Hand-over note: remote-controlled demolition machine

I visited a contractor who strips out concrete inside standing buildings. Floors, walls and kiln linings come down on whoever stands close, so he wants a tracked machine with an arm, steered by radio from a safe distance. We expect to sell 80 a year.

**Getting there**
- It drives through openings 1,700 mm wide, at 1.5 km/h or more, and turns on the spot.
- For transport it stands under 2.0 m high, with the tool and cable support taken off.
- Mass with its digging bucket: 4,500 kg at most, for his trailer and floors.

**Working**
- The bucket's lip reaches 5.5 m from the centre of rotation, in every direction, and the upper part turns without end.
- The heaviest tool is 550 kg, in place of the bucket, and must be carried at full reach.
- His breakers need 90 l/min of oil at 15 MPa.
- His tools hang on two 60 mm shafts, 285 mm apart. Each has two ears with 262 mm between them, and the two hooks in each ear face each other. Worn hooks must not rattle.
- The bucket clears a strip at least 550 mm wide.

**Supply**
- 480 V, 60 Hz, three phases, through a 63 A IEC 60309 plug, with 30 kW at the main motor. There are no exhaust fumes indoors. The trailing cable must stay clear of the tracks.

**Safety and surroundings**
- The arm stays up if a hose bursts or the supply fails.
- No single electrical fault may start a movement. A stop is needed on the machine as well as on the remote control.
- Expect dust, spray water and falling rubble. Service is done on site with hand tools and a grease gun.

**Design reasoning**

**What 550 kg at full reach does**

I allow 900 kg for the arm, centred 2.4 m from the slew axis. The tool hangs 5.16 m out. Together they tip the machine with (550 × 5.16 + 900 × 2.4) × 9.81 = 49 kN m. This moment sizes the stance, slew ring and cylinders.

**Standing still**

1. *Four folding outriggers.* The foot pins stand 1,070 mm to each side and 1,415 mm fore and aft. Over the side, the other 3,940 kg hold with 3,940 × 1.07 = 4,216 kg m against 550 × 4.09 + 900 × 1.33 = 3,450. This ignores the counterweight's rearward pull. On the belts' outer edges, 0.75 m out, the same sum gives 2,955 against 3,910. Ballast would have to make up the difference, and mass is short. Switches on legs and arm must therefore allow a long reach only once every foot has borne load, and keep the feet down until the arm is in; the slip ring needs more ways for them.

2. *Leg cylinders 100/50.* At 18.5 MPa each pushes 145 kN on a 144 mm lever, which gives 145 × 0.144 / 0.675 = 31 kN at the foot. Two feet that share the whole machine evenly carry 26 kN each. For an uneven share, the holding valve, set at 24 MPa, stands 40 kN at one foot. The legs fold up by 100°, inside the width of the opening.

**A long arm under 2 m**

3. *Three arm parts of 950, 2,585 and 1,378 mm.* A two-part arm for 5.5 m needs two equal links of about 1,965 mm. Leaning back to 140° from level, its elbow would stand 790 + 1,965 × sin 40° = 2,050 mm high. With a 950 mm first part the elbow pivot is at 1,400 mm. The body therefore has a 670 mm slot between its hoods, into which the first arm leans.

4. *Cylinders at every joint of the arm.* The breaker needs oil anyway.

| Joint | Asked at full reach | Given |
|---|---|---|
| First arm, 160/70 | (550 × 4.65 + 900 × 1.9) × 9.81 = 42 kN m | 301 kN × 0.253 m = 76; 67 after losses |
| Second arm, 125/60 | (550 × 4.1 + 620 × 2.1) × 9.81 = 35 kN m | 47 on its shortest lever |
| Third arm, 110/56 | (550 × 1.5 + 200 × 0.8) × 9.81 = 10 kN m | 26 on its shortest lever |

   The first cylinder lifts by pulling. Leaning right back it gives 42 kN m, where about 26 is asked. The 100/56 tool cylinder works through links, which give the tool 150° of swing and 15 to 35 kN m. Each cylinder has a load-holding valve, and each piston is its joint's end stop.

**Three arms, three ways of making them**

5. *First arm: cast steel G20Mn5.* It joins two forks, a waist and two pairs of cylinder lugs. As a weldment, its seams would lie where the section changes. Sand casting suits 80 a year and asks for 1.5° of draft, 12 mm fillets and machining stock.

6. *Second arm: S355 box tube, 180 × 200 × 12.* Against the holding valve, set at 24 MPa, the joint can see 135 kN m. At the cylinder's eye that leaves 135 × 3.74 / 5.02 = 100 kN m, or 220 MPa on 456 cm³; the thrust adds at most 36. Yield is 355.

7. *Third arm: 15 mm sides with two bent webs.* Laser-cut sides follow the cranked outline that the cylinders need.

8. *Pivots.* Hardened 42CrMo4 pins run in greased bronze bushes. The first arm's foot sees 301,000 / (2 × 60 × 45) = 56 MPa, which is high for plain bronze, so grease is essential. With the holding valve at 24 MPa it is 72, so the bronze must be confirmed for that before release, or the bushes made longer. Slit sleeves on tapered pin ends lock the main pins in their forks.

**Turning and driving**

9. *Slew.* A 644 mm ball ring has 24 M16 bolts in each race. Under the tipping moment, the worst inner bolt sees 4 × 49 / (24 × 0.6) = 14 kN. The drive gives 1.4 kN m × 128/17 = 10.5 kN m, and I rate it at 8. Swinging about 22,000 kg m² up to 26°/s in 2 s takes 5. A rotary union and slip ring allow endless turning.

10. *Tracks.* At 140°/s an 18-tooth sprocket of 72 mm pitch gives 0.50 m/s, or 1.8 km/h. Each track pulls 3,000 / 0.206 = 14,600 N, so turning on the spot has 2 × 14.6 × 0.625 = 18 kN m. Scrubbing at a friction of 0.7 needs 0.7 × 49 × 1.73 / 4 = 15.

**Oil and current**

11. *Pump.* A 60 cm³ load-sensing pump at 1,770 rpm gives 100 l/min up to 16.5 MPa. The breaker takes 90 × 15 / 60 = 22.5 kW of oil power, within the 30 kW motor. Its feed hose is DN19 and its return DN25, for 5.9 and 3.4 m/s at 100 l/min.

12. *Control.* Every valve coil lies between two switches, one in its section's feed and one in its own return. One shorted switch therefore moves nothing. The stop button and the radio's stop contacts open both channels of a safety relay.

**Holding his tools**

13. *Spreading hitch.* Folding toggles carry the two shafts into the hooks. Two 1:6 wedges then press the shafts apart and take up 3 mm of wear. Plain pins through the ears would fit neither his hooks nor their wear.

14. *Bucket.* The lip is 636 mm wide. Lip and side cutters are 450 HB wear steel, and the rest is S355.

**How the pieces are made at 80 a year**

- Frames, legs, second and third arms: laser-cut plate and sawn tube, welded. Main bores and ring seats are machined.
- Tank, hood frame, cabinet and guards: laser-cut and bent sheet.
- Hoods and covers: thermoformed 6 mm ABS. They need draft, and steel sleeves under the bolts.
- Pins: turned, hardened and ground.
- Bought: cylinders, belts, rollers, travel and slew drives, ring, union, motor, pump, valves, cooler and electrical devices.

**Hoses and cables**

- Sleeved bundles climb both sides of the first arm through hoops, with slack beside its foot.
- Wrapped loops under the third arm's pivot feed the tool cylinder.
- The mains cable hangs from a guide arm on the roof, and comes down behind the tail.

**Order of assembly**

1. Weld, machine and paint the structures; press in bushes.
2. Fit tracks and outriggers.
3. Fit union, slew ring, deck with counterweight, and slew drive.
4. Fit power unit and first arm, then valves, hood frame, tank and cabinet.
5. Hang the other arms, hitch and bucket. Draw up the wedges before tightening the knee bolts.
6. Lay hoses and wires, fill, test the stops and close the covers.

For service, the hoods come off with bolts, a belly cover opens the outriggers' valve, and nipples reach the pivots.

**Check against the brief**

- 1,700 mm opening: met; 1,500 mm over the belts, at most 1,510 over folded feet.
- Under 2.0 m for transport: estimated 1,770 mm; to be tested.
- 4,500 kg: **missed**. I estimate 5,010 kg with the bucket, 11% over. Without the 520 kg counterweight it is 4,490, too close for an estimate with changes still to come, so another 100 kg of plate, 2%, must go too. The first arm must then lean forward less, which gives up some of the 575 mm of spare reach, and the tipping sums be redone.
- 5.5 m reach: met; 510 + 545 + 2,585 + 1,378 + 1,057 = 6,075 mm. Endless turning: **missed**; ring and union allow it, but the trailing cable turns with the body and must be laid out again after a full turn. Will the buyer accept that, or must the mains come in through the carrier and a 63 A slip ring?
- 550 kg at full reach: the cylinders lift it, but the tipping sum above holds only for 5,010 kg. With 620 kg taken off, 3,320 × 1.07 = 3,552 stands against 3,450, just 3% more, so the shorter lean must win back a margin; a tipping test must confirm it. The strength of the first and third arms, the fatigue of the arms' welds and the slew ring's rating aren't shown yet, and must be worked out before release.
- 1.5 km/h: met, 1.8. Turning on the spot: 18 against 15 kN m by calculation; to be tested.
- 90 l/min at 15 MPa: to be tested at the couplings; the pump gives 100 at 16.5, less the losses in valves and hoses.
- Tool hooks: met; 60 mm shafts 285 mm apart, toggles 260 mm wide between ears 262 mm apart, and 3 mm of take-up. 550 mm strip: met, 636.
- Supply: met; the motor draws 46 A and the controls at most 4, together 50 of the plug's 63. Cable clear of the tracks: **missed**; it comes down close behind them, and over a track's end at some slew angles. A longer guide arm, set nearer straight aft to pass the opening, must drop it beyond the lowered feet, whose corners stand √(1.23² + 1.58²) = 2.0 m from the slew axis.
- Arm stays up: **missed** in one case, though each cylinder has a load-holding valve. The second arm's rod-side hose has no valve, so if it bursts while that arm leans back past upright, the arm can fall up to 10° onto its stop. Its rod port needs a load-holding valve too.
- Single faults, both stops, dust, spray, rubble, and service with hand tools: to be tested.

Weak spots: the outrigger necks' welds reach an estimated 335 MPa of 355 with 30 kN down and 18 kN along on each foot, so they need strain gauges first. A broken neck tips the machine, so deeper tubes, closed into one box by plates above and below, must bring that to 355 / 1.5 = 237 MPa with 40 kN down and 24 kN along at one foot, which also twists the housing. I left out joint sensors, so the operator steers by eye.

The model that follows has none of these changes yet, and I won't release it until all are in; only the 63 A slip ring may be left out, if the buyer accepts laying the cable out again. With that ring, the guide arm moves to the carrier's tail.

design.py (build123d, millimetres) builds the pieces and their assembly, and ends with product, the parts list, where each made piece names the folder of its shop programs. Its other words: bodies: what moves as one, the first standing still; joins: how the copies of a body hold; joints: a tree, each at 0 in the pose drawn; stops: copies that meet at the end of a range; loops: pins that close a linkage; couples: gears, screws, belts and cables; followers: pushed along until they touch; cables: drawn only; order: each copy with the way it comes from, and how far; show: about six seconds of the product at work; digs: goes into the ground; carries: the load of its use; yearly: how many are made in a year; spec: the ratings, loads, sizes and flows of such a product; drives: what moves each axis; tools: tool points with their payload. Part 1 of 6:

FILE: design.py
"""Remote-controlled demolition machine: tracked carrier, four outriggers, slewing body, three-part arm and bucket.

Each link has a frame of its own: x forward or along the link, y to the left, z up.
Plates are drawn flat and stood up by side(); turned pieces are drawn along z.
"""
import functools
import math
from collections import defaultdict
from contextlib import contextmanager

from build123d import *


def polar(radius, angle, centre=(0, 0)):
    return (centre[0] + radius * math.cos(math.radians(angle)), centre[1] + radius * math.sin(math.radians(angle)))


def bearing(a, b):
    return math.degrees(math.atan2(b[1] - a[1], b[0] - a[0]))


def meet(a, from_a, b, from_b):
    """The point left of the line a to b that has these distances from both."""
    span = math.dist(a, b)
    return polar(from_a, bearing(a, b) + math.degrees(math.acos((span**2 + from_a**2 - from_b**2) / (2 * span * from_a))), a)


def ring(diameter, count, start=0, centre=(0, 0)):
    return [polar(diameter / 2, start + 360 * k / count, centre) for k in range(count)]


def grid(xs, ys):
    return [(x, y) for x in xs for y in ys]


def box(x0, x1, y0, y1, radius=0):
    return [(x0, y0, radius), (x1, y0, radius), (x1, y1, radius), (x0, y1, radius)]


def both_sides(half):
    """An outline that is symmetric about x, from its half at -y."""
    return half + [(x, -y, r) for x, y, r in reversed(half)]


def both_ends(half):
    """An outline that is symmetric about y, from its half at +x."""
    return half + [(-x, y, r) for x, y, r in reversed(half)]


FORE, AFT, LEFT, RIGHT, ABOVE, BELOW = (1, 0, 0), (-1, 0, 0), (0, 1, 0), (0, -1, 0), (0, 0, 1), (0, 0, -1)
THROUGH = 2000  # the reach of a cut that goes through all

HEADING = -90  # the carrier faces -y
SLEW = -46
ARM1_ANGLE, ARM2_ANGLE, ARM3_ANGLE = 92, 11.6, -16.9
HITCH_ANGLE = -30  # from the third arm

# Fasteners: ISO 4017 (across flats, head height), coarse pitches, ISO 273 clearance holes
HEX_HEAD = {6: (10, 4), 8: (13, 5.3), 10: (16, 6.4), 12: (18, 7.5), 16: (24, 10), 20: (30, 12.5)}
NUT_H = {6: 5.2, 8: 6.8, 10: 8.4, 16: 14.8}  # ISO 4032
WASHERS = {6: (6.4, 12, 1.6), 12: (13, 24, 2.5), 20: (21, 37, 3)}  # ISO 7089: bore, outside, thickness
LOCK_NUTS = {8: (6.8, 9.2), 12: (10.8, 14.4)}  # ISO 7040: height of the hexagon, whole height
SOCKET_HEAD = {3: (5.5, 2.5), 4: (7, 3), 10: (16, 8), 12: (18, 10), 16: (24, 14)}  # ISO 4762: head, key
PITCH = {3: 0.5, 4: 0.7, 6: 1, 8: 1.25, 10: 1.5, 12: 1.75, 16: 2, 20: 2.5}
CLEAR = {3: 3.2, 4: 4.5, 6: 6.6, 8: 9, 10: 11, 12: 13.5, 16: 17.5, 20: 22}

# Pivots: a pin of quenched and tempered bar with a hardened skin runs in two bronze bushes; its caps drive a slit sleeve up each tapered end, which locks it in the fork
BIG, SMALL, CLEVIS, SPIGOT = 60, 45, 40, 38
PIN_PLAY, BUSH_GRIP, END_PLAY, LEAD_IN = 0.15, 0.09, 1, 1
BUSH_CLOSE_IN = 0.07  # a bush is bored so much over size, which it loses when it is pressed in
BUSH_WALL, BUSH_FLANGE, BUSH_LENGTH, SEAT_STOCK = 5, 4, 45, 0.45
BUSH_COLLAR = {BIG: 90, SMALL: 70}
BOSS_D = {BIG: 105, SMALL: 85, CLEVIS: 68}
CAP_D = {BIG: 74, SMALL: 58}
CAP_T, PIN_THREAD, PIN_THREAD_DEPTH, PIN_DRILL_DEPTH = 8, 16, 28, 36
EXPANDER_TAPER, EXPANDER_TIP, EXPANDER_PROUD, EXPANDER_GRIP, EXPANDER_SLIT, TAKE_UP = 12, 1, 1, 0.04, 2, 3
NARROW, WIDE = 80, 110  # half widths over the two usual forks
BOSS_HALF, LONG_BOSS_HALF = 85, 105
FORK_IN = BOSS_HALF + BUSH_FLANGE + END_PLAY
CLEVIS_HEAD, CLEVIS_HEAD_T, CLEVIS_TAIL = 48, 5, 8.5
CLEVIS_FLAT, KEEPER_GAP, KEEPER_SIZE = 20.5, 0.5, (12, 30)  # a keeper beside the head's flat stops the pin turning in its fork
CLIP_SLOT, CLIP_PLAY, SHIM_T = 1.85, 2.8, 2  # DIN 471 40 x 1.75; the shim under it is picked to suit the welded fork
M8_DEPTHS = (20, 25)  # a blind M8: thread, drilling

# Cylinders: bore, rod, tube, closed length, stroke, pin, widths of base eye and rod eye, place and side of the load-holding valve
# Each piston bottoms at both ends of its joint's range, and is that joint's stop.
CYLINDERS = {
    "Leg": (100, 50, 115, 434, 265, CLEVIS, 116, 176, 60, -1),
    "First": (160, 70, 180, 640, 397, BIG, 200, 194, 110, 1),
    "Second": (125, 60, 140, 878, 701, SMALL, 136, 176, 130, 1),
    "Third": (110, 56, 125, 838.5, 584, SMALL, 176, 126, 260, 1),
    "Tool": (100, 56, 115, 896, 518, SMALL, 126, 176, 690, -1),
}
PORT_LEANS = {"Leg": 50, "Second": 55, "Third": 35}  # these rod-side ports lean aside, and clear the folded link
EYE_NIPPLES = {"Leg": (180, -40), "First": (110, 110), "Second": (-110, -70), "Third": (-120, -70), "Tool": (200, 10)}  # at base and rod, from the axis
EYE_BUSHES = {CLEVIS: (2, 50), SMALL: (2.5, 50), BIG: (2.5, 80)}  # ISO 3547 wrapped bronze: wall, length
EYE_WALL, VALVE_SIZE, PORT_H, PIPE_D, PILOT_D = 18, (80, 60, 23), 19, 12, 6
GUARD_T, GUARD_BEND = 4, 5
BARREL_GUARD_SEAT, ROD_GUARD_SEAT = 66, 60
BARREL_GUARD_SCREWS, ROD_GUARD_SCREWS = [(95, 0), (215, 0)], [(0, -45), (0, 45)]

# Tracks
TRACK_Y, TRACK_W, TRACK_Z = 625, 250, 337
LINK_PITCH, SPROCKET_TEETH, STRAIGHT_LINKS = 72, 18, 24
WHEEL_X = LINK_PITCH * STRAIGHT_LINKS / 2
WHEEL_R, BELT_T, TREAD_H = 195, 30, 22
SPROCKET_T, TOOTH_H = 25, 19
ROLLER_XS, ROLLER_R, AXLE_HALF = (-480, -160, 160, 480), 60, 78  # an axle goes in loose between the welded plates, and is shimmed
ROLLER_Z = TRACK_Z - WHEEL_R + ROLLER_R
BEAM_HALF, BEAM_INNER_T, BEAM_T, BEAM_TOP, BEAM_LOW = 80, 20, 12, 450, 250
BEAM_REAR, BEAM_NOSE, BEAM_ROOF_END, SLIDE_HALF, BULKHEAD_X = -630, 960, 620, 30, 200
SLIDE_END = 730  # the idler goes back 60, to recoil and to let the belt on
SCALLOPS = [corner for x in ROLLER_XS for corner in ((x - 85, BEAM_LOW, 20), (x - 35, 172, 25), (x + 35, 172, 25), (x + 85, BEAM_LOW, 20))]
BEAM_FRONT = [(900, BEAM_LOW, 20), (BEAM_NOSE, 285, 5), (BEAM_NOSE, TRACK_Z - SLIDE_HALF - 0.5, 3), (SLIDE_END, TRACK_Z - SLIDE_HALF - 0.5, 10),
              (SLIDE_END, TRACK_Z + SLIDE_HALF + 0.5, 10), (BEAM_NOSE, TRACK_Z + SLIDE_HALF + 0.5, 3), (BEAM_NOSE, 395, 5), (880, BEAM_TOP, 20)]
TRAVEL_SPIGOT, TRAVEL_HUB, TRAVEL_FLANGE_T = 165, 190, 18
TRAVEL_BOLTS, SPROCKET_BOLTS = ring(204, 8, 22.5), ring(232, 9)
BEAM_TAIL, TAIL_BRACE_X, TAIL_BRACE_T = 145, -740, 10  # a brace over and behind each travel motor boxes its plate to the spine
SPROCKET_SEAT = BEAM_HALF - SPROCKET_T / 2

# Lower frame
SPINE_X, SPINE_HALF, SPINE_T, SPINE_LOW, SPINE_TOP, SPINE_FLOOR_T, SPINE_END_T = 1285, 300, 15, 300, 540, 10, 20
LAND = 12  # room for a fillet weld beside a plate
CROSS_XS, CROSS_SECTION, CROSS_Z = (-430, 430), (200, 120, 10, 20), 375
CROSS_LENGTH = TRACK_Y - BEAM_HALF - BEAM_INNER_T - SPINE_HALF
DIAPHRAGM_X, MOTOR_HOSE_HOLE, MOTOR_HOSE_D = 290, (-640, 400), 130
BELLY_WINDOW, BELLY_BOLTS, BELLY_T = box(-250, 250, -200, 200, 40), grid((-200, 200), (-228, 228)), 10
SELECTOR_X, SELECTOR_BOLTS, VALVE_FOOT_T = 170, grid((-40, 40), (-170, 170)), 10  # hangs under the roof, over the belly window
SELECTOR_HALF, SELECTOR_WIDE, SELECTOR_H = 55, 150, 110
PORT_PITCH = 42  # room to turn hose ends of 27 across flats side by side
LIFTING_X, LIFTING_EYE, LIFTING_T = 1180, (SPINE_HALF + 70, 440), 25  # four eyes to lift, lash and tow by
PEDESTAL_D, PEDESTAL_T, PEDESTAL_TOP, FLANGE_D, FLANGE_BORE, FLANGE_T = 600, 20, 658, 736, 530, 25
RING_SEAT, PILOT_PLAY, RECESS_D = 3, 0.1, 652  # both seats of the slew ring are faced after welding, each round a pilot
RING_Z = PEDESTAL_TOP + FLANGE_T - RING_SEAT
RING_MODULE, RING_TEETH, PINION_TEETH, RING_H, RING_STEP, RING_RACE, RING_BORE = 6, 128, 17, 46, 10, 644, 572
PINION_ROOT = [(43.5, 9.1), (43.8, 7.9), (44.6, 6.87), (45.9, 6.25)]  # radius, angle from the tooth's middle
OUTER_BOLTS, INNER_BOLT_R, RING_COUNTERBORE = ring(700, 24, 7.5), 300, 17  # the counterbores lie between the raceway and the roots of the teeth
# the inner ring is drilled to order: its bolts stand 32 from the deck's ribs, which leaves room for the fillet and a socket
INNER_BOLTS = [polar(INNER_BOLT_R, turn + hand * angle) for turn, hand in grid((0, 180), (1, -1)) for angle in (6.5, 19.5, 39.5, 54, 68.5, 83)]
RACE_PORTS, RACE_PORT_DEPTH, RACE_WAY = [polar(INNER_BOLT_R, 90 + turn) for turn in (-29, 29)], 12, 5  # grease ways to the balls
GREASE_BLOCK_AT, GREASE_BLOCK_T, GREASE_PORTS = (600, 302), 20, grid((-12, 12), [18])  # their nipples stand beside the arm's foot
GREASE_NECK, GREASE_FITTING_H, GREASE_FITTING_THREAD = 12, 52, 8
SCUPPERS, SCUPPER_ANGLE, SCUPPER_H, SCUPPER_R = (135, 225), 10, 25, 15  # these drain the well under the slew ring
UNION_D, UNION_FLANGE, UNION_FLANGE_T, UNION_BOLTS, UNION_LOW = 140, 210, 18, ring(180, 4, 45), -150
SPOOL_D, SPOOL_LONG, SPOOL_HEAD, SPOOL_HEAD_H, SPOOL_PORT_Z, SPOOL_FLOAT = 120, 62, 42, 88, 30, 2
UNION_Z = SPINE_TOP + SPINE_T

# Outriggers: x runs outward from the middle of a housing; a leg is drawn about its pivot
HOUSING_X, HOUSING_T, HOUSING_LOW, HOUSING_TOP, HOUSING_LID_T = 1415, 20, 352, 575, 10
LEG_PIVOT, LEG_EAR, EAR_R = (395, 415), (385, 595), 55
HATCH_BOLTS, HATCH_T = [(-85, 440), (85, 440)], 5
SUMP_AT, SUMP_BOLTS = (-135, -25), grid((-22, 22), [0])  # a small cover under each housing lets dirt and water out
NECK_SECTION, NECK_X, NECK_Z = (150, 100, 12, 24), 190, 415  # two box tubes carry each housing clear of its folding legs
NECKS, NECK_BEVEL = grid((-NECK_X, NECK_X), [NECK_Z]), 15  # the spine's end is bevelled from behind for their welds
HOUSING_FLOOR_Z, HOUSING_LID_Z = HOUSING_LOW + 2, HOUSING_TOP - HOUSING_LID_T - 2
HOUSING_DIAPHRAGM_T, LEG_HOSE_HOLE = 12, 60  # a diaphragm behind each neck keeps the housing square
LEG_T, LEG_BACK_T, LEG_FOLD = 10, 6, 100
LEG_HALF = FORK_IN + LEG_T
LEG_EYE, FOOT_PIN, GUARD_PIN = (570, -210), (675, -265), (255, 65)
LEG_BACK, LEG_SLOPE = 43, -33.5  # the leg's back lies so far above the guard's pin, and falls so steeply
LEG_BACK_LENGTH, LEG_BELLY, LEG_BELLY_SLOPE, LEG_BELLY_LENGTH = 635, (33, -82), -21.4, 605  # the belly ties both sides right up to the pivot
LEG_GUARD_IN, LEG_GUARD_ROOF, RIDER, RIDER_D, COLLAR_D = LEG_HALF + 2, LEG_BACK + 7, (-260, 13), 28, 25
FOOT_EAR_IN, FOOT_EAR_T, FOOT_PLATE_T, FOOT_PAD_T = LEG_HALF + END_PLAY, 15, 12, 35
FOOT_DROP = LEG_PIVOT[1] + FOOT_PIN[1] - FOOT_PAD_T - FOOT_PLATE_T
FOOT_OUTLINE = both_ends([(105, -160, 15), (155, -110, 15), (155, 110, 15), (105, 160, 15)])
FOOT_BOLTS = grid((-80, 80), (-141, 141))
FOOT_ROCK = (-32.7, 30.7)

# Slewing frame
DECK_T = 25
DECK_Z = RING_Z + RING_STEP + RING_H - RING_SEAT + DECK_T
BODY_HALF, SLOT_HALF, BODY_FRONT, BODY_REAR, BODY_TOP, TAIL_R = 650, 345, 730, -925, 1575, 320
WEIGHT_T, WEIGHT_BOLTS = 80, [(-230, -560), (-230, 560), (-780, -400), (-780, 400), (-840, 180), (-840, -120)]
WEIGHT_EYES, M20_DEPTHS = grid((-160, -550), [WEIGHT_T / 2]), (32, 42)  # for eye bolts, to handle it
J2, FIRST_BASE, J2_BOSS_HALF = (510, 880), (-400, 880), 175
RIB_IN, RIB_T, RIB_TOP, RIB_EYE, LUG_T, NOSE_T = 132, 25, 900, 66, 30, 8  # the ribs tie J2 to the first cylinder's lugs
CROSSING_Z, CROSSING_XS, WIRE_HOLE_X, WIRE_HOLE = 826, (290, 258, 230, 202), 120, 36  # hoses and wires pass through the ribs
COVER_BOLT_Z, FRONT_COVER_XS, HOOD_XS, TAIL_YS, COVER_LUG_T = 782, (220, 590), (80, -440), (-250, 250), 10
PINION_AT = (0, -RING_MODULE * (RING_TEETH + PINION_TEETH) / 2)
SLEW_SPIGOT, SLEW_FLANGE_T, SLEW_BOLTS, PINION_W = 130, 18, ring(172, 6), 52
SPLINES, SPLINE_BORE, SPLINE_D, SPLINE_W, SPLINE_PLAY = 8, 46, 50, 9, 0.05  # ISO 14, 8 x 46 x 50
PINION_Z = RING_Z - 2
RING_ACCESS, ACCESS_D = polar(math.hypot(*OUTER_BOLTS[0]), 135), 30  # the outer ring's screws are slewed under this hole to be checked
TORQUE_ARM_BOLTS, TORQUE_ARM_T, BOOT_T, BOOT_LAP, BOOT_GRIP = grid((-110, 110), (-85, 85)), 10, 3, 20, 0.5

# Power unit: x and y of the motor lie across its axis, which is z; its flange is at z = 0
MOTOR_X, MOTOR_FLANGE_Y, MOTOR_HEIGHT, MOTOR_FOOT_T, MOTOR_HOLE = -672, 160, 200, 22, 18.5  # IEC 200L B35, flange FF350
MOTOR_FEET, MOTOR_BOLTS, MOTOR_SPIGOT, MOTOR_SHAFT = grid((-159, 159), (-133, -438)), ring(350, 4, 45), 300, 55
MOUNT_D, MOUNT_H, BELL_LENGTH, BELL_FLANGE_T = 70, 40, 175, 20
PUMP_PILOT, PUMP_BOLTS, PUMP_SHAFT, PUMP_KEY = 127, ring(181, 2), 31.75, 7.94  # SAE J744 C
TANK_X, TANK_Y, TANK_HALF, TANK_Z, TANK_T = (-440, 390), 487, 128, (945, 1420), 4
TANK_END_T, TANK_PAD_T, TANK_FOOT_BOLTS = 6, 12, grid([40], (-55, 55))
TANK_PORT, HOSE_END_H = 22, 40  # ports ISO 9974-1, M22 x 1.5; each fitting has its own face seal
TANK_PLUG_AT, UNION_DRAIN_AT, PUMP_DRAIN_AT = (-200, 60), (-24, -80), (0, 1170)
FILTER_AT, BREATHER_AT, SENSOR_AT, FILTER_BOLTS = (-225, -25), (-120, 65), (-330, 65), ring(140, 2, 90)
SIGHT_X, SIGHT_ZS = -303, (1277, 1353)
PUMP_Z, PUMP_PAD = DECK_Z + MOUNT_H + MOTOR_HEIGHT, 98
# Flange ports, ISO 6162-1, DN40 and DN25: side of the pump (down is 1), bore, screw, screw pitches, then the elbow's flange thickness, tube, rise and reach
PUMP_PORTS = {"Suction": (1, 38, 12, (35.7, 69.9), 16, 48, 72, 135), "Delivery": (-1, 25, 10, (26.2, 52.4), 14, 33, 54, 85)}
PORT_THREAD_DEPTH = 22
SUCTION_AT, SUCTION_BORE, SUCTION_STUB, SUCTION_THREAD, PIPE_PITCH = (245, -15), 38, 50, 24, 2.309  # G1 1/2, ISO 228, with thread sealant
ELBOW_SOCKET, ELBOW_SPIGOT, ELBOW_D, ELBOW_SEAT, SUCTION_TAIL = 50, 65, 60, 2, 90  # EN 10242 A4
LEG_WINDOW = 92  # the suction hose passes the tank's rear leg with 20 of room all round
DELIVERY_AT, DELIVERY_HOLE = (-855, 1185), 46  # both walls carry the delivery hose over the motor, well clear of it
VALVE_SECTIONS, VALVE_FIRST, VALVE_PITCH, VALVE_DEPTH, VALVE_PORT = 10, 125, 46, 110, 24
VALVE_TOP = VALVE_FIRST + (VALVE_SECTIONS - 0.5) * VALVE_PITCH
VALVE_AT, VALVE_BOLTS, VALVE_PLATE_T = (410, -575), grid((-45, 45), (45, VALVE_TOP + 19)), 10
VALVE_FEET, STAND_FOOT_T, STAND_RIB_X = grid((-88, 88), (-36, 100)), 12, 58
COOLER_X, COOLER_Z, COOLER_BOLTS = (-850, -780), (1225, 1515), grid([-815], (1250, 1490))

# Hood frame and covers
WALL_T, WALL_BEND, WALL_FLANGE, WALL_TOP = 4, 5, 398, 1552
WALL_BOLTS, ROOF_BOLTS = grid((-400, -180, 180, 660), [378]), grid((-480, 40), [378])
BRIDGE_X, POST_AT, POST_D, POST_H, POST_BAR_T = -355, (-405, 0), 60, 85, 12  # behind the root of the second arm, with both arms right back
BRIDGE_LOW, BRIDGE_FOOT_Y, BRIDGE_HAUNCH = DECK_Z + LAND, 300, (200, 1100, 60)  # the bridge's legs brace both walls against sway, astride the first cylinder
COVER_T, RIM_R, CREASE_Z, SHOULDER_IN = 6, 35, 1380, 48
POD_PROFILE = [(BODY_FRONT + 6, DECK_Z - 60, 0), (690, 1150, 300), (510, 1400, 600), (240, BODY_TOP, 400), (-700, BODY_TOP, 0)]
SEAM_Z, SEAM_GAP, COVER_LOW, HOOD_REAR, TAIL_FRONT = 1262, 3, DECK_Z + 2, -630, -532
FRONT_SEAM = [(648, 1301, 0), (380, 1100, 700), (168, 850, 200), (136, 720, 0)]
REAR_SEAM = [(-553, 720, 0), (-560, 900, 300), (HOOD_REAR - 6, 1110, 0)]
LOUVRES = [(895, 948, 262), (973, 1010, 312), (1034, 1058, 358)]  # low, high, rear end
LOUVRE_YS, LAMP_Y, LAMP_Z, LAMP_SIZE, LAMP_BACK, LAMP_POST_T = (365, 605), 545, 1165, 96, 570, 8
HOOD_WINDOW = box(-78, 82, 870, 945, 10)
STOP_AT, STOP_PANEL = (0, 907), -624  # the stop button stands proud of the right hood, in that window
STRAP_Y, STRAP_T, GRILLE_T = 500, 10, 1.5
GRILLE_BOLTS, WEEP_HOLES = grid((385, 475), [960]), grid((414, 446, 478), [812])
SPACER_D, SLEEVE_RIM, SLEEVE_FLANGE_T = {8: 16, 10: 20, 16: 24}, 5, 2  # steel sleeves take the bolts' pull off the plastic and the thin tube; a flange holds each cover
HOOD_TILT, CORNER_TILT, TAIL_TILT, TAIL_TOE = (87, 0, 0), (90, 0, 3), (0, 88.5, 0), 3  # each cover lies so on its tool, which gives it draft
RIVET_NUT_D, RIVET_NUT_HEAD = 9, 1.5
CABLE_ARM_HEADING, CABLE_ARM_RISE, CABLE_ARM, CABLE_ARM_SECTION, CABLE_CLAMPS = 145, 5, (-30, 800), (40, 40, 3, 6), (410, 520)

# Cabinet: x and y lie in its back, z points out of the door
CABINET_AT, CABINET_HALF, CABINET_HIGH, CABINET_DEEP, CABINET_T, CABINET_LIP, BUFFER_H = (-120, 1295), 310, 190, 215, 4, 30, 20
CABINET_MOUNTS, DOOR_BOLTS, GASKET_T = grid((-190, 270), (-151, 151)), grid((-270, 270), (-171, 171)), 8
LUG_PALM, EARTH_WIRE_AT, LUG_BARRELS = 2.5, (34, 0, 5), {16: 9, 10: 7.5, 4: 6}  # mm2 of the wire: barrel
EARTH_COLLAR_D, EARTH_COLLAR_T, EARTH_STUD_L = 20, 3, 16  # the lug lies on the stud's plated collar, not on steel that rusts
GLAND_HOLES, MAINS_HOLE, MAINS_WALL_X = [(-125, 110), (-45, 110), (80, 110)], (-500, -200), -555
MAINS_WALL_HOLE = (MAINS_WALL_X, CABINET_AT[1] + GLAND_HOLES[-1][0])
DEVICES = {  # place, then width, height, depth
    "Main switch": ((-180, 45), (75, 110, 150)),
    "Motor breaker": ((-108, 55), (55, 140, 150)),
    "Motor starter": ((10, 55), (165, 140, 150)),
    "Control breaker": ((127, 55), (54, 90, 75)),
    "Power supply": ((197, 55), (65, 125, 130)),
    "Phase relay": ((250, 55), (22.5, 90, 100)),
    "Radio receiver": ((-115, -105), (110, 95, 60)),
    "Safety relay": ((-36, -105), (22.5, 100, 115)),
    "Circuit protector": ((235, -100), (36, 90, 75)),
}
DEVICE_EAR = 8
SWITCH_NOSE, SWITCH_REACH, SWITCH_HOLE, SWITCH_THROW = 64, 235, 74, 60  # the main switch reaches through the door
AERIAL_AT, AERIAL_H = (-470, -295), 110
BOARD_AT, BOARD_SIZE, BOARD_T = (100, -95), (220, 120), 1.6
BOARD_HOLES = grid((-104, 0, 104), (-54, 54))
BOARD_PLUGS = {"supply": (-85, 49), "starter": (-50, 49), "radio": (-22, 49), "sensor": (22, 49), "left lamp": (48, 49), "right lamp": (72, 49),
               "valves": (-50, -49), "selector": (50, -49), "valve feeds": (82, -49)}

# First arm: a steel casting, G20Mn5, which the foundry normalises; x from J2 to J3, z rearward, parted at z = 0
ARM1_LENGTH, FOOT_HALF, HEAD_HALF = 950, 240, 160
FOOT_IN, HEAD_IN = J2_BOSS_HALF + BUSH_FLANGE + END_PLAY, LONG_BOSS_HALF + BUSH_FLANGE + END_PLAY
FIRST_EYE, SECOND_BASE = (285, 95), (500, -95)
CAST_DRAFT, CAST_STOCK, CAP_SEAT_ROOM, HOOP_SEAT, RAMP_ROOM = 1.5, 7, 12, 50, 8
CAST_FILLET, CAST_EDGE, POCKET_EDGE, CAST_DEPTH, WEB_FACES = 12, 8, 5, 170, (-24, 4)
FIRST_ARM_BORES = [((0, 0), BIG, FOOT_HALF), (FIRST_EYE, BIG, HEAD_HALF), (SECOND_BASE, SMALL, WIDE), ((ARM1_LENGTH, 0), BIG, HEAD_HALF)]
THRUST_PAD_D, THRUST_PAD_H, HOSE_WINDOW = 86, 4, box(635, 690, -40, 40, 22)
ARM1_HOOP, HOOP_BOLTS = (590, 0), grid((-68, 68), [0])
HOOP_PAD = 118  # half width over the hoops' seats, which are faced on raised pads and leave the walls whole
HOOP_T, HOOP_W, HOOP_HALF, HOOP_FOOT, HOOP_BEND = 5, 30, 40, 84, 6
HOOP_HEIGHTS = {"Hose hoop": 84, "Deep hoop": 118}

# Second arm: a box tube with cheeks, ears and a three-layer fork
ARM2_LENGTH, ARM2_SECTION, ARM2_TUBE, PLUG_T = 2585, (180, 200, 12, 24), (70, 2400), 8
ARM2_RANGE = (-60, 40)
SECOND_EYE, THIRD_BASE = (1285, -168), (1490, -219)
CHEEK_T, FORK_LAYERS = 12, (12, 15, 15)
J4_HALF = FORK_IN + sum(FORK_LAYERS)
JIG_HOLE, FORK_JIG_HOLE, LINK_JIG_HOLE = 8, (-80, 0), (30, -37)  # these pin the plates to the welding jig
ARM2_HOOP_X, SHIELD, SHIELD_T = 770, (690, 2080), 6
SHIELD_BOLTS, SHIELD_STUDS = grid((760, 1400), (-50, 50)), grid((1992, 2042), (-60, 60))  # the front bolts stand tall over their nuts, to tie a tool's hoses to
SHIELD_STUD_H = 40
BULKHEAD_AT, COUPLING_T, COUPLING_BOLTS = 1850, 8, grid((90, 170), (-40, 40))
COUPLING_ZS, COUPLING_OUT, COUPLING_THREAD, BREAKER_THREAD = (65, 0, -65), 55, 22, 30

# Third arm, links and hitch
ARM3_LENGTH, ARM3_T, WEB_T = 1378, 15, 10
THIRD_EYE, TOOL_BASE, LINK_PIVOT, HORN_R = (327, -147), (56, 205), (1202, 0), 78
ARM3_OUTLINE = [(0, 0, 85), (95, -168, -80), (*THIRD_EYE, 64), (610, -408, -300), (1202, -8, 75), (ARM3_LENGTH, 0, 66), (1202, 0, 74),
                (430, 230, -150), (245, 120, 25), (175, 180, -30), (*TOOL_BASE, HORN_R), (-62, 112, -36)]
LINK_LENGTH, TOOL_EYE, PUSH_LENGTH, PUSH_BAR_D, LINK_T = 425, (318, 60), 315, 70, 20
LINK_PINS, LINK_RING_D, LINK_RING_T = [(0, 0), TOOL_EYE, (LINK_LENGTH, 0)], 85, 5
HITCH_SPAN, SHAFT_HALF, DIMPLE_D, DIMPLE_FLOOR = 285, 176, 12.5, 26
DIMPLES = [hand * (inner + LINK_T / 2) for hand in (1, -1) for inner in (FORK_IN, HEAD_IN)]
# The toggles fold about their knee bolts to let the hooks on. Two wedges, drawn together along a gib, then spread the shafts into the hooks' seats.
TOGGLE_KNEE, TOGGLE_R, KNEE_R, HITCH_TAKE_UP = (150, 42), 52, 34, 3
TOGGLE_OUT = HEAD_IN + LINK_T
GIB_BACK, WEDGE_BACK, WEDGE_T, WEDGE_PLAY, WEDGE_TAPER = 148, 208, 25, 1, 1 / 6
GIB_CROWN, GIB_HEAD, GIB_HALF, WEDGE_ENDS = 50, 6, 143, (74, 152)
DRAW_ROD_X, DRAW_ROD = WEDGE_BACK - 12, 350
ARM3_CLAMP, CLAMP_EYE, CLAMP_BORE, UNION_ENDS = (250, -20), (-24, 20), 21, (-110, 45)
ARM3_WEBS, WEB_SLOT = (60, -78), (801, 851)  # the lower web is also welded through a slot in each side
WEB_ROOT, WEB_KNEE, WEB_BEND, WEB_END = 60, 1130, 25, polar(BOSS_D[BIG] / 2 + 0.1, 135, (ARM3_LENGTH, 0))  # both webs bend in to the nose boss
GREASE_GUN_HOLE = 20  # in the lower web, under the link boss's nipple
WEB_SWELL = [(660, -100, 0), (770, -111, 300), (860, -106, 150), (945, -90, 0)]  # the side's edge swells under that slot
HORN_NOTCH = (80, 66)  # for the tool cylinder: width, and the angle that it reaches

# Bucket: drawn about J5, x along its top plate
BUCKET_TILT, BUCKET_HALF, SHELL_T, BUCKET_SIDE_T, BUCKET_TOP, BUCKET_TOP_T = 19, 300, 8, 10, -180, 15
BUCKET_UNDER = BUCKET_TOP - BUCKET_TOP_T
SHELL = [(-350, -878, 0), (205, -765, 700), (560, -485, 190), (335, BUCKET_UNDER, 0)]
LIP_WIDTH, LIP_T, LIP_BEVEL, LIP_LAND, LIP_SLOPE = 170, 20, 30, 3, bearing(*SHELL[:2])
LIP_ROOT = polar(SHELL_T, LIP_SLOPE + 90, SHELL[0])
SIDE_TOE = polar(35 - LIP_WIDTH, LIP_SLOPE, LIP_ROOT)  # sides and cutters run out over the lip, and carry its ends
SIDE_TIP = polar(12, LIP_SLOPE + 90, SIDE_TOE)
BUCKET_MOUTH = [(-52, BUCKET_UNDER, 0), (-28, -560, 110), (*SIDE_TIP, 0), (*SIDE_TOE, 0)]
BUCKET_EAR_IN, BUCKET_EAR_T, HOOK_DEPTH = TOGGLE_OUT + 1, 40, 26  # each lip reaches so far past the centre of its shaft
BUCKET_TUBE_X, BUCKET_TUBE = 18, (100, 100, 8, 16)  # carries the ears' load to the sides

# Hoses and cables, outside diameters
HOSE, THIN_HOSE, MAIN_HOSE, SUCTION_HOSE, WRAPPED_HOSE, SLEEVE, MAINS_CABLE, LEAD = 20, 13, 32, 52, 38, 70, 25, 7
BREAKER_HOSES = {1: 28, -1: 34}  # feed DN19 on the left, return DN25 on the right: 5.9 and 3.4 m/s at 100 l/min
SLEEVE_PACKING = [(-11, -11), (-13, 17), (17, -13), (14, 14)]  # outward and rearward; the breaker's hose is the first
HOSE_BELLIES = [(200, -265, -150), (120, -350, -135), (175, -365, -235), (150, -350, -210)]  # the slack that the right bundle needs at full reach
DRAIN, SENSE_LINE, GREASE_LINE = 10, 8, 8

# Grease nipple, DIN 71412 A M8 x 1
GREASE_D = 8  # thread, major diameter
GREASE_DEEP = 5.5  # length of the thread
GREASE_AF = 9  # hexagon, across flats
GREASE_BODY = 3  # height of the hexagon
GREASE_ANGLE = 0  # the head's lean from the thread's axis
GREASE_Z = 3  # height at which the head's axis leaves the thread's
GREASE_OUT = 0  # along the head's axis to its foot
GREASE_HEAD = 6.5  # diameter of the head's bead, which the coupler grips

# Circlip, DIN 471 40 x 1.75
CLIP_T = 1.75  # ring thickness
CLIP_LUG = 6  # height of the lugs, across the ring
CLIP_B = 4.4  # ring's width opposite the gap
CLIP_HOLE = 2.5  # plier holes
CLIP_WIDE = 5.0  # width of a lug, along the ring
CLIP_GROOVE = 37.5  # groove diameter
CLIP_GAP = 5.6  # gap between the lugs, fitted

# Cable gland, M40 x 1.5
GLAND_D = 40  # entry thread, major diameter
GLAND_TL = 15  # length of the entry thread, from the hexagon
GLAND_RING = 1  # sealing ring under the hexagon, squeezed
GLAND_S = 53  # spanner size of body and dome nut
GLAND_H = 46  # height above the panel, tightened
GLAND_HEX = 11.0  # top of the body's hexagon above the panel
GLAND_NECK = 46.3  # neck inside the dome nut
GLAND_SEAL = 39.4  # outside of the seal
GLAND_CMAX = 32  # thickest cable
GLAND_NS = 50  # spanner size of the locknut
GLAND_NT = 9.5  # thickness of the locknut
GLAND_PANEL = 2  # panel between sealing ring and locknut, as drawn

# Standoff, M3 x 10 + 6
BRASS_M = 3  # both threads, major diameter
BRASS_PITCH = 0.5  # thread pitch
BRASS_L = 10  # length of the hexagon, the height that it gives
BRASS_STUD = 6  # stud length
BRASS_AF = 5.5  # width across flats
BRASS_DEPTH = 6  # female thread depth

# Ball valve, G1 1/2
COCK_D = 47.803  # thread, major diameter
COCK_BORE = 40  # bore
COCK_L = 97  # length, end to end
COCK_DEEP = 19  # depth of the female thread
COCK_AF = 55  # hexagon, across flats
COCK_BALL = 56.0  # ball diameter
COCK_STEM = 12  # stem diameter
COCK_H = 76  # from the pipe's axis to the handle's top
COCK_REACH = 150  # from the stem's axis to the lever's end

# Spring lock washer, DIN 127 B 8
SPRING_WASHER_OD = 14.8  # outer diameter, greatest
SPRING_WASHER_S = 2  # thickness, pressed flat
SPRING_WASHER_B = 3  # width of the section

# Emergency stop button, 22 mm
BUTTON_D = 22  # threaded body in the hole
BUTTON_COLLAR = 29.5  # collar diameter
BUTTON_COLLAR_H = 11  # collar height
BUTTON_HEAD = 40  # mushroom head diameter
BUTTON_HEAD_H = 19  # head height
BUTTON_RISE = 39  # head's top above the panel, without a key
BUTTON_TRAVEL = 5  # travel to the latch
BUTTON_KEY_D = 0  # lock barrel in the head, 0 for twist release
BUTTON_PANEL = 2  # panel thickness that it is drawn for
BUTTON_MAX_PANEL = 5  # thickest panel
BUTTON_NUT = 29  # fixing ring diameter
BUTTON_NUT_H = 6  # fixing ring height
BUTTON_DEEP = 47  # depth behind the panel's front, without solder tabs
BUTTON_BLOCK_W = 10  # width of one contact block
BUTTON_BLOCK_L = 38  # length of the contact blocks
BUTTON_BLOCKS = 2  # contact blocks side by side
BUTTON_SCREW = 5.5  # head of a terminal screw, turned from behind (0: solder tabs)
BUTTON_TERM_W = 0  # solder tab's width (0: screw terminals)
BUTTON_TERM_T = 0  # solder tab's thickness
BUTTON_TERM_L = 0  # solder tab's length


# ---- Drawing helpers


def wrapped(circles):
    """The face inside a band laid anticlockwise round circles (x, y, radius); a negative radius is a hollow."""
    runs, edges = [], []
    for a, b in zip(circles, circles[1:] + circles[:1]):
        heading = bearing(a, b) - math.degrees(math.asin((b[2] - a[2]) / math.dist(a[:2], b[:2])))
        runs.append((polar(a[2], heading - 90, a), polar(b[2], heading - 90, b), heading))
    for (start, end, heading), following in zip(runs, runs[1:] + runs[:1]):
        edges.append(Edge.make_line(start, end))
        if math.dist(end, following[0]) > 1e-6:
            edges.append(Edge.make_tangent_arc(end, polar(1, heading), following[0]))
    return Face(Wire(edges))


def turn_at(before, corner, after):
    return (bearing(corner, after) - bearing(before, corner) + 180) % 360 - 180


def rounded(corners):
    """The face inside anticlockwise corners (x, y, radius)."""
    circles = []
    for before, corner, after in zip(corners[-1:] + corners[:-1], corners, corners[1:] + corners[:1]):
        turn = turn_at(before, corner, after)
        radius = math.copysign(corner[2], turn)
        circles.append((*polar(radius / math.cos(math.radians(turn / 2)), bearing(before, corner) + 90 + turn / 2, corner), radius))
    return wrapped(circles)


def beside(path, distance):
    """The open path (x, y, radius) moved to its left."""
    moved = [(*polar(distance, bearing(*path[:2]) + 90, path[0]), 0)]
    for before, corner, after in zip(path, path[1:], path[2:]):
        turn = turn_at(before, corner, after)
        point = polar(distance / math.cos(math.radians(turn / 2)), bearing(before, corner) + 90 + turn / 2, corner)
        moved.append((*point, corner[2] - distance * math.copysign(1, turn)))
    return moved + [(*polar(distance, bearing(*path[-2:]) + 90, path[-1]), 0)]


def folded(path, thickness):
    """The section of a bent sheet that lies to the left of the path."""
    return rounded(path + beside(path, thickness)[::-1])


def half_section(points):
    """The face to revolve, from (radius, z) points."""
    return Face(Wire.make_polygon([(r, 0, z) for r, z in points]))


def holes(diameter, points, plane=Plane.XY, depth=None):
    """Holes down from the plane, or right through."""
    with Locations(*[plane.location * Pos(*point) for point in points]):
        Cylinder(diameter / 2, depth or 2 * THROUGH, align=(Align.CENTER, Align.CENTER, Align.MAX if depth else Align.CENTER), mode=Mode.SUBTRACT)


def window(corners, plane=Plane.XY, depth=100):
    extrude(plane * rounded(corners), amount=depth, both=True, mode=Mode.SUBTRACT)


def trim(outline, plane):
    extrude(plane * outline, amount=THROUGH, both=True, mode=Mode.INTERSECT)


def block(x0, x1, y0, y1, z0, z1, radius=0, mode=Mode.ADD):
    extrude(Plane.XY.offset(z0) * rounded(box(x0, x1, y0, y1, radius)), amount=z1 - z0, dir=(0, 0, 1), mode=mode)


def rod(diameter, start, end, mode=Mode.ADD):
    along = Vector(end) - Vector(start)
    with Locations(Plane(start, z_dir=along)):
        Cylinder(diameter / 2, along.length, align=(Align.CENTER, Align.CENTER, Align.MIN), mode=mode)


def disc(diameter, z0, z1, at=(0, 0), mode=Mode.ADD):
    rod(diameter, (*at, z0), (*at, z1), mode)


def hexagon(flats, z0, z1):
    corners = [(*point, 0) for point in ring(flats / math.cos(math.pi / 6), 6)]
    extrude(Plane.XY.offset(z0) * rounded(corners), amount=z1 - z0, dir=(0, 0, 1))


# ---- Fasteners, pivots and cylinders


def make_bolt(size, length):
    flats, height = HEX_HEAD[size]
    with BuildPart() as bolt:
        hexagon(flats, 0, height)
        revolve(half_section([(0, 0), (flats, 0), (flats, height - 0.29 * flats), (0.48 * flats, height), (0, height)]), Axis.Z, mode=Mode.INTERSECT)
        disc(size, -length, 0)
    return bolt.part


def make_nut(size, flats=None, height=None):
    with BuildPart() as nut:
        hexagon(flats or HEX_HEAD[size][0], 0, height or NUT_H[size])
        holes(size, [(0, 0)])
    return nut.part


def make_lock_nut(size):
    flats, (body, height) = HEX_HEAD[size][0], LOCK_NUTS[size]
    with BuildPart() as nut:
        hexagon(flats, 0, body)
        revolve(half_section([(0, body), (0.47 * flats, body), (0.4 * flats, height), (0, height)]), Axis.Z)  # the collar round the nylon ring
        holes(size, [(0, 0)])
    return nut.part


def make_washer(size):
    bore, outside, thickness = WASHERS[size]
    with BuildPart() as washer:
        disc(outside, 0, thickness)
        holes(bore, [(0, 0)])
    return washer.part


def make_cap_screw(size, length):
    head, key = SOCKET_HEAD[size]
    with BuildPart() as screw:
        disc(head, 0, size)
        disc(size, -length, 0)
        with BuildSketch(Plane.XY.offset(size)):
            RegularPolygon(key / 2, 6, major_radius=False)
        extrude(amount=-0.55 * size, mode=Mode.SUBTRACT)
    return screw.part


def expander_length(size, half):
    """A sleeve fills the thinnest ear of the forks of this width."""
    return EXPANDER_PROUD + (LUG_T if size == BIG else ARM3_T if half == NARROW else WIDE - FORK_IN)


def expander_bore(size, half, below):
    """The radius of the taper, so far below the cap."""
    return size / 2 - EXPANDER_TIP - (expander_length(size, half) - below) * math.tan(math.radians(EXPANDER_TAPER))


def tapped_pin(outside):
    """A pin that is alike at both ends, from the (radius, z) points of one."""
    end, thread = outside[-1][1], PIN_THREAD / 2
    core = thread - PITCH[PIN_THREAD] / 2
    top = outside + [(thread, end), (thread, end - PIN_THREAD_DEPTH), (core, end - PIN_THREAD_DEPTH), (core, end - PIN_DRILL_DEPTH),
                     (0, end - PIN_DRILL_DEPTH - core * math.tan(math.radians(20)))]
    with BuildPart() as pin:
        revolve(half_section(top + [(r, -z) for r, z in reversed(top)]), Axis.Z)
    return pin.part


def make_pin(size, half):
    radius, tip, end = (size - PIN_PLAY) / 2, expander_bore(size, half, TAKE_UP), half + EXPANDER_PROUD - TAKE_UP
    return tapped_pin([(radius, end - (radius - tip) / math.tan(math.radians(EXPANDER_TAPER))), (tip, end)])


def make_link_pin(half):
    """Its caps draw the links against its shoulders."""
    radius, tip, end = (SMALL - PIN_PLAY) / 2, (SPIGOT - PIN_PLAY) / 2, half - 0.5
    return tapped_pin([(radius, FORK_IN - LEAD_IN), (radius - LEAD_IN, FORK_IN), (tip, FORK_IN), (tip, end - LEAD_IN), (tip - LEAD_IN, end)])


def make_expander(size, half):
    outer, length = (size + EXPANDER_GRIP) / 2, expander_length(size, half)
    with BuildPart() as sleeve:  # drawn spread, with the cap's face at z = 0
        revolve(half_section([(expander_bore(size, half, 0), 0), (expander_bore(size, half, length), -length), (outer, -length), (outer, 0)]), Axis.Z)
        block(-size, 0, -EXPANDER_SLIT / 2, EXPANDER_SLIT / 2, -length, 0, mode=Mode.SUBTRACT)
    return sleeve.part


def make_cap(size):
    with BuildPart() as cap:
        disc(CAP_D[size], 0, CAP_T)
        chamfer(cap.edges().sort_by(Axis.Z)[-1], 2)
        holes(CLEAR[PIN_THREAD], [(0, 0)])
    return cap.part


def make_bush(size):
    bore, seat, collar = (size + BUSH_CLOSE_IN) / 2, size / 2 + BUSH_WALL + BUSH_GRIP / 2, BUSH_COLLAR[size] / 2
    with BuildPart() as bush:
        revolve(half_section([(bore, -BUSH_LENGTH + LEAD_IN), (bore + LEAD_IN, -BUSH_LENGTH), (seat - LEAD_IN, -BUSH_LENGTH), (seat, -BUSH_LENGTH + 2 * LEAD_IN),
                              (seat, 0), (collar, 0), (collar, BUSH_FLANGE), (bore + LEAD_IN, BUSH_FLANGE), (bore, BUSH_FLANGE - LEAD_IN)]), Axis.Z)
    return bush.part


def make_eye_bush(size):
    wall, length = EYE_BUSHES[size]
    with BuildPart() as bush:
        disc(size + 2 * wall + BUSH_GRIP, -length, 0)
        holes(size, [(0, 0)])
        chamfer(bush.edges().filter_by(GeomType.CIRCLE), LEAD_IN / 2)
    return bush.part


def make_boss(size, half, wall=BUSH_WALL, length=BUSH_LENGTH):
    outer, seat, floor = BOSS_D[size] / 2, size / 2 + wall, half - length - 3
    top = [(outer, half - LEAD_IN), (outer - LEAD_IN, half), (seat + LEAD_IN, half), (seat, half - LEAD_IN), (seat, floor), (seat - SEAT_STOCK, floor)]
    with BuildPart() as boss:
        revolve(half_section(top + [(r, -z) for r, z in reversed(top)]), Axis.Z)
        rod(GREASE_D, (0, 0, 0), (0, BOSS_D[size], 0), Mode.SUBTRACT)  # grease reaches the room between the bushes
    return boss.part


def make_clevis_pin(half):
    radius = (CLEVIS - PIN_PLAY) / 2
    with BuildPart() as pin:
        disc(2 * radius, -half - CLEVIS_TAIL, half)
        disc(CLEVIS_HEAD, half, half + CLEVIS_HEAD_T)
        ends = pin.edges().filter_by(GeomType.CIRCLE).sort_by(Axis.Z)
        chamfer([ends[0], ends[-1]], LEAD_IN)
        near, far = -half - CLIP_PLAY, -half - CLIP_PLAY - CLIP_SLOT
        revolve(half_section([(CLIP_GROOVE / 2, far), (CLEVIS, far), (CLEVIS, near), (CLIP_GROOVE / 2, near)]), Axis.Z, mode=Mode.SUBTRACT)
        split(bisect_by=Plane.YZ.offset(CLEVIS_FLAT), keep=Keep.BOTTOM)
    return pin.part


def make_shim_ring():
    with BuildPart() as shim:  # DIN 988 40 x 50
        disc(50, 0, SHIM_T)
        holes(CLEVIS + 0.1, [(0, 0)])
    return shim.part


def make_pin_keeper():
    near, (wide, long) = CLEVIS_FLAT + KEEPER_GAP, KEEPER_SIZE
    with BuildPart() as keeper:  # drawn about its pin
        block(near, near + wide, -long / 2, long / 2, 0, CLEVIS_HEAD_T, 1)
    return keeper.part


def cylinder_stations(name):
    """Along a closed cylinder: the eye's radius, the floor of the bore, the piston's length, and the face of the gland."""
    bore, rod_d, tube, closed, stroke, pin = CYLINDERS[name][:6]
    eye = pin / 2 + EYE_WALL
    floor = eye + 16 * (name == "Leg")  # the base eye is let into the barrel's end; on a leg the guard's rider lies between them
    front = closed - eye - (25 if name in ("Third", "Tool") else 8)
    return eye, floor, (front - floor - stroke) / 2, front


def valve_level(name):
    """How far the ports of a load-holding valve lie from the cylinder's axis."""
    return CYLINDERS[name][9] * (CYLINDERS[name][2] / 2 + PIPE_D)


def bore_eye(pin, nipple):
    """The seat of an eye's two bushes, and the grease way into the room between them."""
    holes(pin + 2 * EYE_BUSHES[pin][0], [(0, 0)], Plane.XZ)
    x, z = polar(pin / 2 + EYE_WALL + 1, nipple)
    rod(GREASE_D, (0, 0, 0), (x, 0, z), Mode.SUBTRACT)

def make_barrel(name):
    bore, rod_d, tube, closed, stroke, pin, width, _, valve, hand = CYLINDERS[name]
    eye, floor, piston, front = cylinder_stations(name)
    (long, wide, high), lean = VALVE_SIZE, PORT_LEANS.get(name, 0)
    # a pipe feeds the rod side from the valve; the second cylinder's hose goes straight there, and its pipe brings the pilot pressure back
    pipe, aside = (PILOT_D, 10) if name == "Second" else (PIPE_D, 0)
    with BuildPart() as barrel:
        rod(tube, (floor - round(bore / 6), 0, 0), (front, 0, 0))
        chamfer(barrel.edges().filter_by(GeomType.CIRCLE), 5)
        rod(2 * eye, (0, -width / 2, 0), (0, width / 2, 0))
        block(0, floor, -0.3 * tube, 0.3 * tube, -0.75 * eye, 0.75 * eye)
        block(valve, valve + long, -wide / 2, wide / 2, *sorted((0, hand * (tube / 2 + high))), 4)  # load-holding valve, two G1/2 ports
        rod(30, (front - 45, 0, 0), (front - 45, *polar(hand * (tube / 2 + PORT_H), 90 - lean)))  # rod-side port
        rod(pipe, *[(x, *polar(hand * (tube / 2 + pipe), 90 - angle)) for x, angle in ((valve + long - 4, 0.3 * lean), (front - 45, lean - aside))])
        if name == "Tool":
            for pad in BARREL_GUARD_SCREWS:
                disc(30, 0, BARREL_GUARD_SEAT, pad)
            holes(8, BARREL_GUARD_SCREWS, Plane.XY.offset(BARREL_GUARD_SEAT), 12)
        rod(bore, (floor, 0, 0), (floor + piston + stroke, 0, 0), Mode.SUBTRACT)
        rod(rod_d + 0.1, (floor + 1, 0, 0), (closed, 0, 0), Mode.SUBTRACT)
        bore_eye(pin, EYE_NIPPLES[name][0])
    return barrel.part


def make_rod(name):
    bore, rod_d, tube, closed, stroke, pin, _, width, *_ = CYLINDERS[name]
    eye, floor, piston, front = cylinder_stations(name)
    with BuildPart() as ram:  # the origin is the eye
        rod(bore - 0.1, (floor - closed, 0, 0), (floor + piston - closed, 0, 0))
        rod(rod_d, (floor + piston - closed, 0, 0), (0, 0, 0))
        rod(2 * eye, (0, -width / 2, 0), (0, width / 2, 0))
        if name == "Tool":
            block(-15, 15, -60, 60, 0, ROD_GUARD_SEAT)
            holes(8, ROD_GUARD_SCREWS, Plane.XY.offset(ROD_GUARD_SEAT), 12)
        bore_eye(pin, EYE_NIPPLES[name][1])
    return ram.part


# ---- Undercarriage


def make_track_belt():
    outer = WHEEL_R + BELT_T

    def row(outline, stagger, z):
        """One outline for each link, starting at the top of the sprocket; its y points outward."""
        places = [divmod(k + stagger, STRAIGHT_LINKS + SPROCKET_TEETH / 2) for k in range(2 * STRAIGHT_LINKS + SPROCKET_TEETH)]
        return [Rot(0, 0, 180 * lap) * Pos(min(k, STRAIGHT_LINKS) * LINK_PITCH - WHEEL_X, 0, z) * Rot(0, 0, -max(k - STRAIGHT_LINKS, 0) * 360 / SPROCKET_TEETH) * outline for lap, k in places]

    tread = rounded(both_ends([(25, outer - 4, 0), (17, outer + TREAD_H, 0)]))
    lug = rounded(both_ends([(8, WHEEL_R - 24, 0), (16, WHEEL_R + 3, 0)]))
    with BuildPart() as belt:
        with BuildSketch():
            SlotCenterToCenter(2 * WHEEL_X, 2 * outer)
            SlotCenterToCenter(2 * WHEEL_X, 2 * WHEEL_R, mode=Mode.SUBTRACT)
        extrude(amount=TRACK_W / 2, both=True)
        extrude(row(rounded(box(-19, 19, WHEEL_R - 6, WHEEL_R + 22)), 0, -16), amount=32, mode=Mode.SUBTRACT)  # pockets for the sprocket's teeth
        extrude(row(lug, 0.5, 24) + row(lug, 0.5, -48), amount=24)
        extrude(row(tread, 0.25, 8) + row(tread, 0.75, -TRACK_W / 2), amount=TRACK_W / 2 - 8)
    return belt.part


def make_sprocket():
    tooth = [(-5, WHEEL_R, 8), (-2.4, WHEEL_R + TOOTH_H, 6), (2.4, WHEEL_R + TOOTH_H, 6), (5, WHEEL_R, 8)]
    with BuildPart() as sprocket:
        extrude(rounded([(*polar(r, 90 + a + 360 * k / SPROCKET_TEETH), blend) for k in range(SPROCKET_TEETH) for a, r, blend in tooth]), amount=SPROCKET_T)
        holes(TRAVEL_HUB + 0.5, [(0, 0)])
        holes(CLEAR[12], SPROCKET_BOLTS)
    return sprocket.part


def make_travel_motor():
    with BuildPart() as motor:
        disc(TRAVEL_SPIGOT, -BEAM_INNER_T, 0)
        disc(150, -105, -BEAM_INNER_T)
        block(-58, 58, -45, 45, -155, -105, 10)  # counterbalance valve, two G1/2 ports
        disc(232, 0, TRAVEL_FLANGE_T)
        disc(176, TRAVEL_FLANGE_T, 40)
        disc(120, 40, 110)  # spindle
        holes(12, TRAVEL_BOLTS)
    return motor.part


def make_travel_hub():
    with BuildPart() as hub:
        disc(TRAVEL_HUB, 40.2, 180)
        chamfer(hub.edges().sort_by(Axis.Z)[-1], 8)
        disc(262, SPROCKET_SEAT - TRAVEL_FLANGE_T, SPROCKET_SEAT)
        disc(120.1, 40, 110.2, mode=Mode.SUBTRACT)
        holes(12, SPROCKET_BOLTS)
        for plug in ring(110, 2):
            disc(22, 180, 184, plug)
    return hub.part


def make_idler_wheel():
    half = [(20.05, 51.5), (55, 51.5), (65, 12), (150, 12), (160, 21), (WHEEL_R - 4, 21), (WHEEL_R, 18)]
    with BuildPart() as wheel:
        revolve(half_section(half + [(r, -z) for r, z in reversed(half)]), Axis.Z)
    return wheel.part


def make_idler_yoke():
    tail, inside = BULKHEAD_X - WHEEL_X, BEAM_HALF - 1
    with BuildPart() as yoke:
        block(-232, 50, -45, 45, -inside, inside, 8)
        block(-205, 60, -50, 50, -52, 52, mode=Mode.SUBTRACT)
        disc(40, -inside, inside)
        for z in (inside, -inside - BEAM_T):
            block(-70, 42, -SLIDE_HALF, SLIDE_HALF, z, z + BEAM_T, 6)  # slide blocks
        rod(84, (-232, 0, 0), (-500, 0, 0))
        for k in range(9):  # recoil spring
            rod(120, (-240 - 30 * k, 0, 0), (-260 - 30 * k, 0, 0))
        rod(70, (-500, 0, 0), (tail + 60, 0, 0))  # grease adjuster
        rod(45, (tail + 60, 0, 0), (tail, 0, 0))
        rod(16, (tail, 0, 0), (tail + 30, 0, 0), Mode.SUBTRACT)
    return yoke.part


def make_roller_shell():
    half = [(18.05, AXLE_HALF - 6), (ROLLER_R, AXLE_HALF - 6), (ROLLER_R, 52), (32, 50)]
    with BuildPart() as shell:
        revolve(half_section(half + [(r, -z) for r, z in reversed(half)]), Axis.Z)
    return shell.part


def make_roller_axle():
    with BuildPart() as axle:
        disc(36, -AXLE_HALF, AXLE_HALF)
        for hand in (1, -1):
            disc(54, hand * (AXLE_HALF - 5.8), hand * AXLE_HALF)
            disc(16, hand * (AXLE_HALF - 30), hand * AXLE_HALF, mode=Mode.SUBTRACT)
    return axle.part


def make_roller_shim():
    with BuildPart() as shim:  # pushed up round the bolt
        block(-25, 25, -25, 25, 0, BEAM_HALF - AXLE_HALF, 4)
        window(box(-8.5, 8.5, -8.5, 40, 8))
    return shim.part


def make_beam_outer_plate():
    with BuildPart() as plate:
        extrude(rounded([(BEAM_REAR, BEAM_LOW, 15), *SCALLOPS, *BEAM_FRONT, (BEAM_REAR, BEAM_TOP, 0)]), amount=BEAM_T)
        holes(CLEAR[16], grid(ROLLER_XS, [ROLLER_Z]))
    return plate.part


def make_beam_inner_plate():
    low, high, rear = TRACK_Z - BEAM_TAIL, TRACK_Z + BEAM_TAIL, -WHEEL_X - BEAM_TAIL
    with BuildPart() as plate:
        extrude(rounded([(rear, low, 100), (-720, low, 60), (-640, BEAM_LOW, 60), *SCALLOPS, *BEAM_FRONT, (-660, BEAM_TOP, 60), (-720, high, 60), (rear, high, 100)]), amount=BEAM_INNER_T)
        holes(CLEAR[16], grid(ROLLER_XS, [ROLLER_Z]))
        holes(TRAVEL_SPIGOT + 0.5, [(-WHEEL_X, TRACK_Z)])
        holes(CLEAR[12], TRAVEL_BOLTS, Plane((-WHEEL_X, TRACK_Z, 0)))
        window(box(220, 300, TRACK_Z - 25, TRACK_Z + 25, 20))  # for the grease gun
    return plate.part


def make_beam_roof():
    with BuildPart() as plate:
        block(BEAM_REAR, BEAM_ROOF_END, -BEAM_HALF - 4, BEAM_HALF + 4, 0, BEAM_T, 3)
    return plate.part


def make_tail_brace():
    rear, top = LAND - WHEEL_X - BEAM_TAIL, TRACK_Z + BEAM_TAIL - LAND
    with BuildPart() as brace:  # open below and in front, for the motor's bolts and hoses
        extrude(folded([(TAIL_BRACE_X, top, 0), (rear, top, 9 * TAIL_BRACE_T), (rear, SPINE_LOW + LAND, 0)], TAIL_BRACE_T), amount=CROSS_LENGTH)
    return brace.part


def make_beam_bulkhead():
    with BuildPart() as plate:
        block(-BEAM_HALF, BEAM_HALF, 275, BEAM_TOP, 0, BEAM_T)
        holes(CLEAR[16], [(0, TRACK_Z)])
    return plate.part


def box_tube(width, height, wall, radius, length):
    with BuildPart() as tube:
        with BuildSketch():
            RectangleRounded(width, height, radius)
            RectangleRounded(width - 2 * wall, height - 2 * wall, radius - wall, mode=Mode.SUBTRACT)
        extrude(amount=length)
    return tube.part


def make_cross_member():
    return box_tube(*CROSS_SECTION, CROSS_LENGTH)


def make_spine_side():
    with BuildPart() as plate:
        block(-SPINE_X, SPINE_X, SPINE_LOW, SPINE_TOP, 0, SPINE_T)
        holes(MOTOR_HOSE_D, [MOTOR_HOSE_HOLE])
    return plate.part


def make_spine_grommet():
    with BuildPart() as grommet:  # holds the travel motor's hoses off the plate's edge, and keeps rubble out
        disc(MOTOR_HOSE_D + 1, -SPINE_T, 0)
        disc(MOTOR_HOSE_D + 14, 0, 4)
        window(box(-12, 12, -34, 34, 11))
    return grommet.part


def make_spine_roof():
    with BuildPart() as plate:
        block(-SPINE_X, SPINE_X, -SPINE_HALF - LAND, SPINE_HALF + LAND, 0, SPINE_T)
        holes(UNION_D + 1, [(0, 0)])
        holes(12, UNION_BOLTS)
        holes(10, SELECTOR_BOLTS, Plane((SELECTOR_X, 0, 0)))
    return plate.part


def make_spine_floor():
    with BuildPart() as plate:
        block(-SPINE_X, SPINE_X, -SPINE_HALF - LAND, SPINE_HALF + LAND, 0, SPINE_FLOOR_T)
        window(BELLY_WINDOW)
        holes(10, BELLY_BOLTS)
    return plate.part


def make_spine_end():
    width, height, _, radius = NECK_SECTION
    with BuildPart() as plate:
        block(-SPINE_HALF - LAND, SPINE_HALF + LAND, SPINE_LOW - SPINE_FLOOR_T, UNION_Z, 0, SPINE_END_T, 5)
        window(box(-70, 70, 385, 455, 20))
        with BuildSketch():
            with Locations(*NECKS):
                RectangleRounded(width + 0.4, height + 0.4, radius)
        extrude(amount=SPINE_END_T, mode=Mode.SUBTRACT)
        chamfer(plate.edges(Select.LAST).group_by(Axis.Z)[0], NECK_BEVEL)
    return plate.part


def make_lifting_eye():
    with BuildPart() as lug:
        extrude(wrapped([(SPINE_HALF, LIFTING_EYE[1] + 75, 0), (SPINE_HALF, LIFTING_EYE[1] - 75, 0), (*LIFTING_EYE, 50)]), amount=LIFTING_T)
        holes(45, [LIFTING_EYE])
    return lug.part


def make_spine_diaphragm():
    with BuildPart() as plate:
        block(SPINE_T - SPINE_HALF, SPINE_HALF - SPINE_T, SPINE_LOW, SPINE_TOP, 0, SPINE_T)
        window(box(-215, 215, 345, 495, 50))
    return plate.part


def make_belly_cover():
    with BuildPart() as plate:
        block(-275, 275, -250, 250, 0, BELLY_T, 30)
        holes(CLEAR[10], BELLY_BOLTS)
    return plate.part


def make_selector_valve():
    with BuildPart() as valve:
        block(-SELECTOR_HALF, SELECTOR_HALF, -SELECTOR_WIDE - 35, SELECTOR_WIDE + 35, -VALVE_FOOT_T, 0, 6)
        block(-SELECTOR_HALF, SELECTOR_HALF, -SELECTOR_WIDE, SELECTOR_WIDE, -SELECTOR_H, -VALVE_FOOT_T, 4)
        for point in grid((-28, 28), (-105, -35, 35, 105)):
            disc(40, -SELECTOR_H - 70, -SELECTOR_H, point)  # solenoids
        holes(CLEAR[10], SELECTOR_BOLTS)
    return valve.part
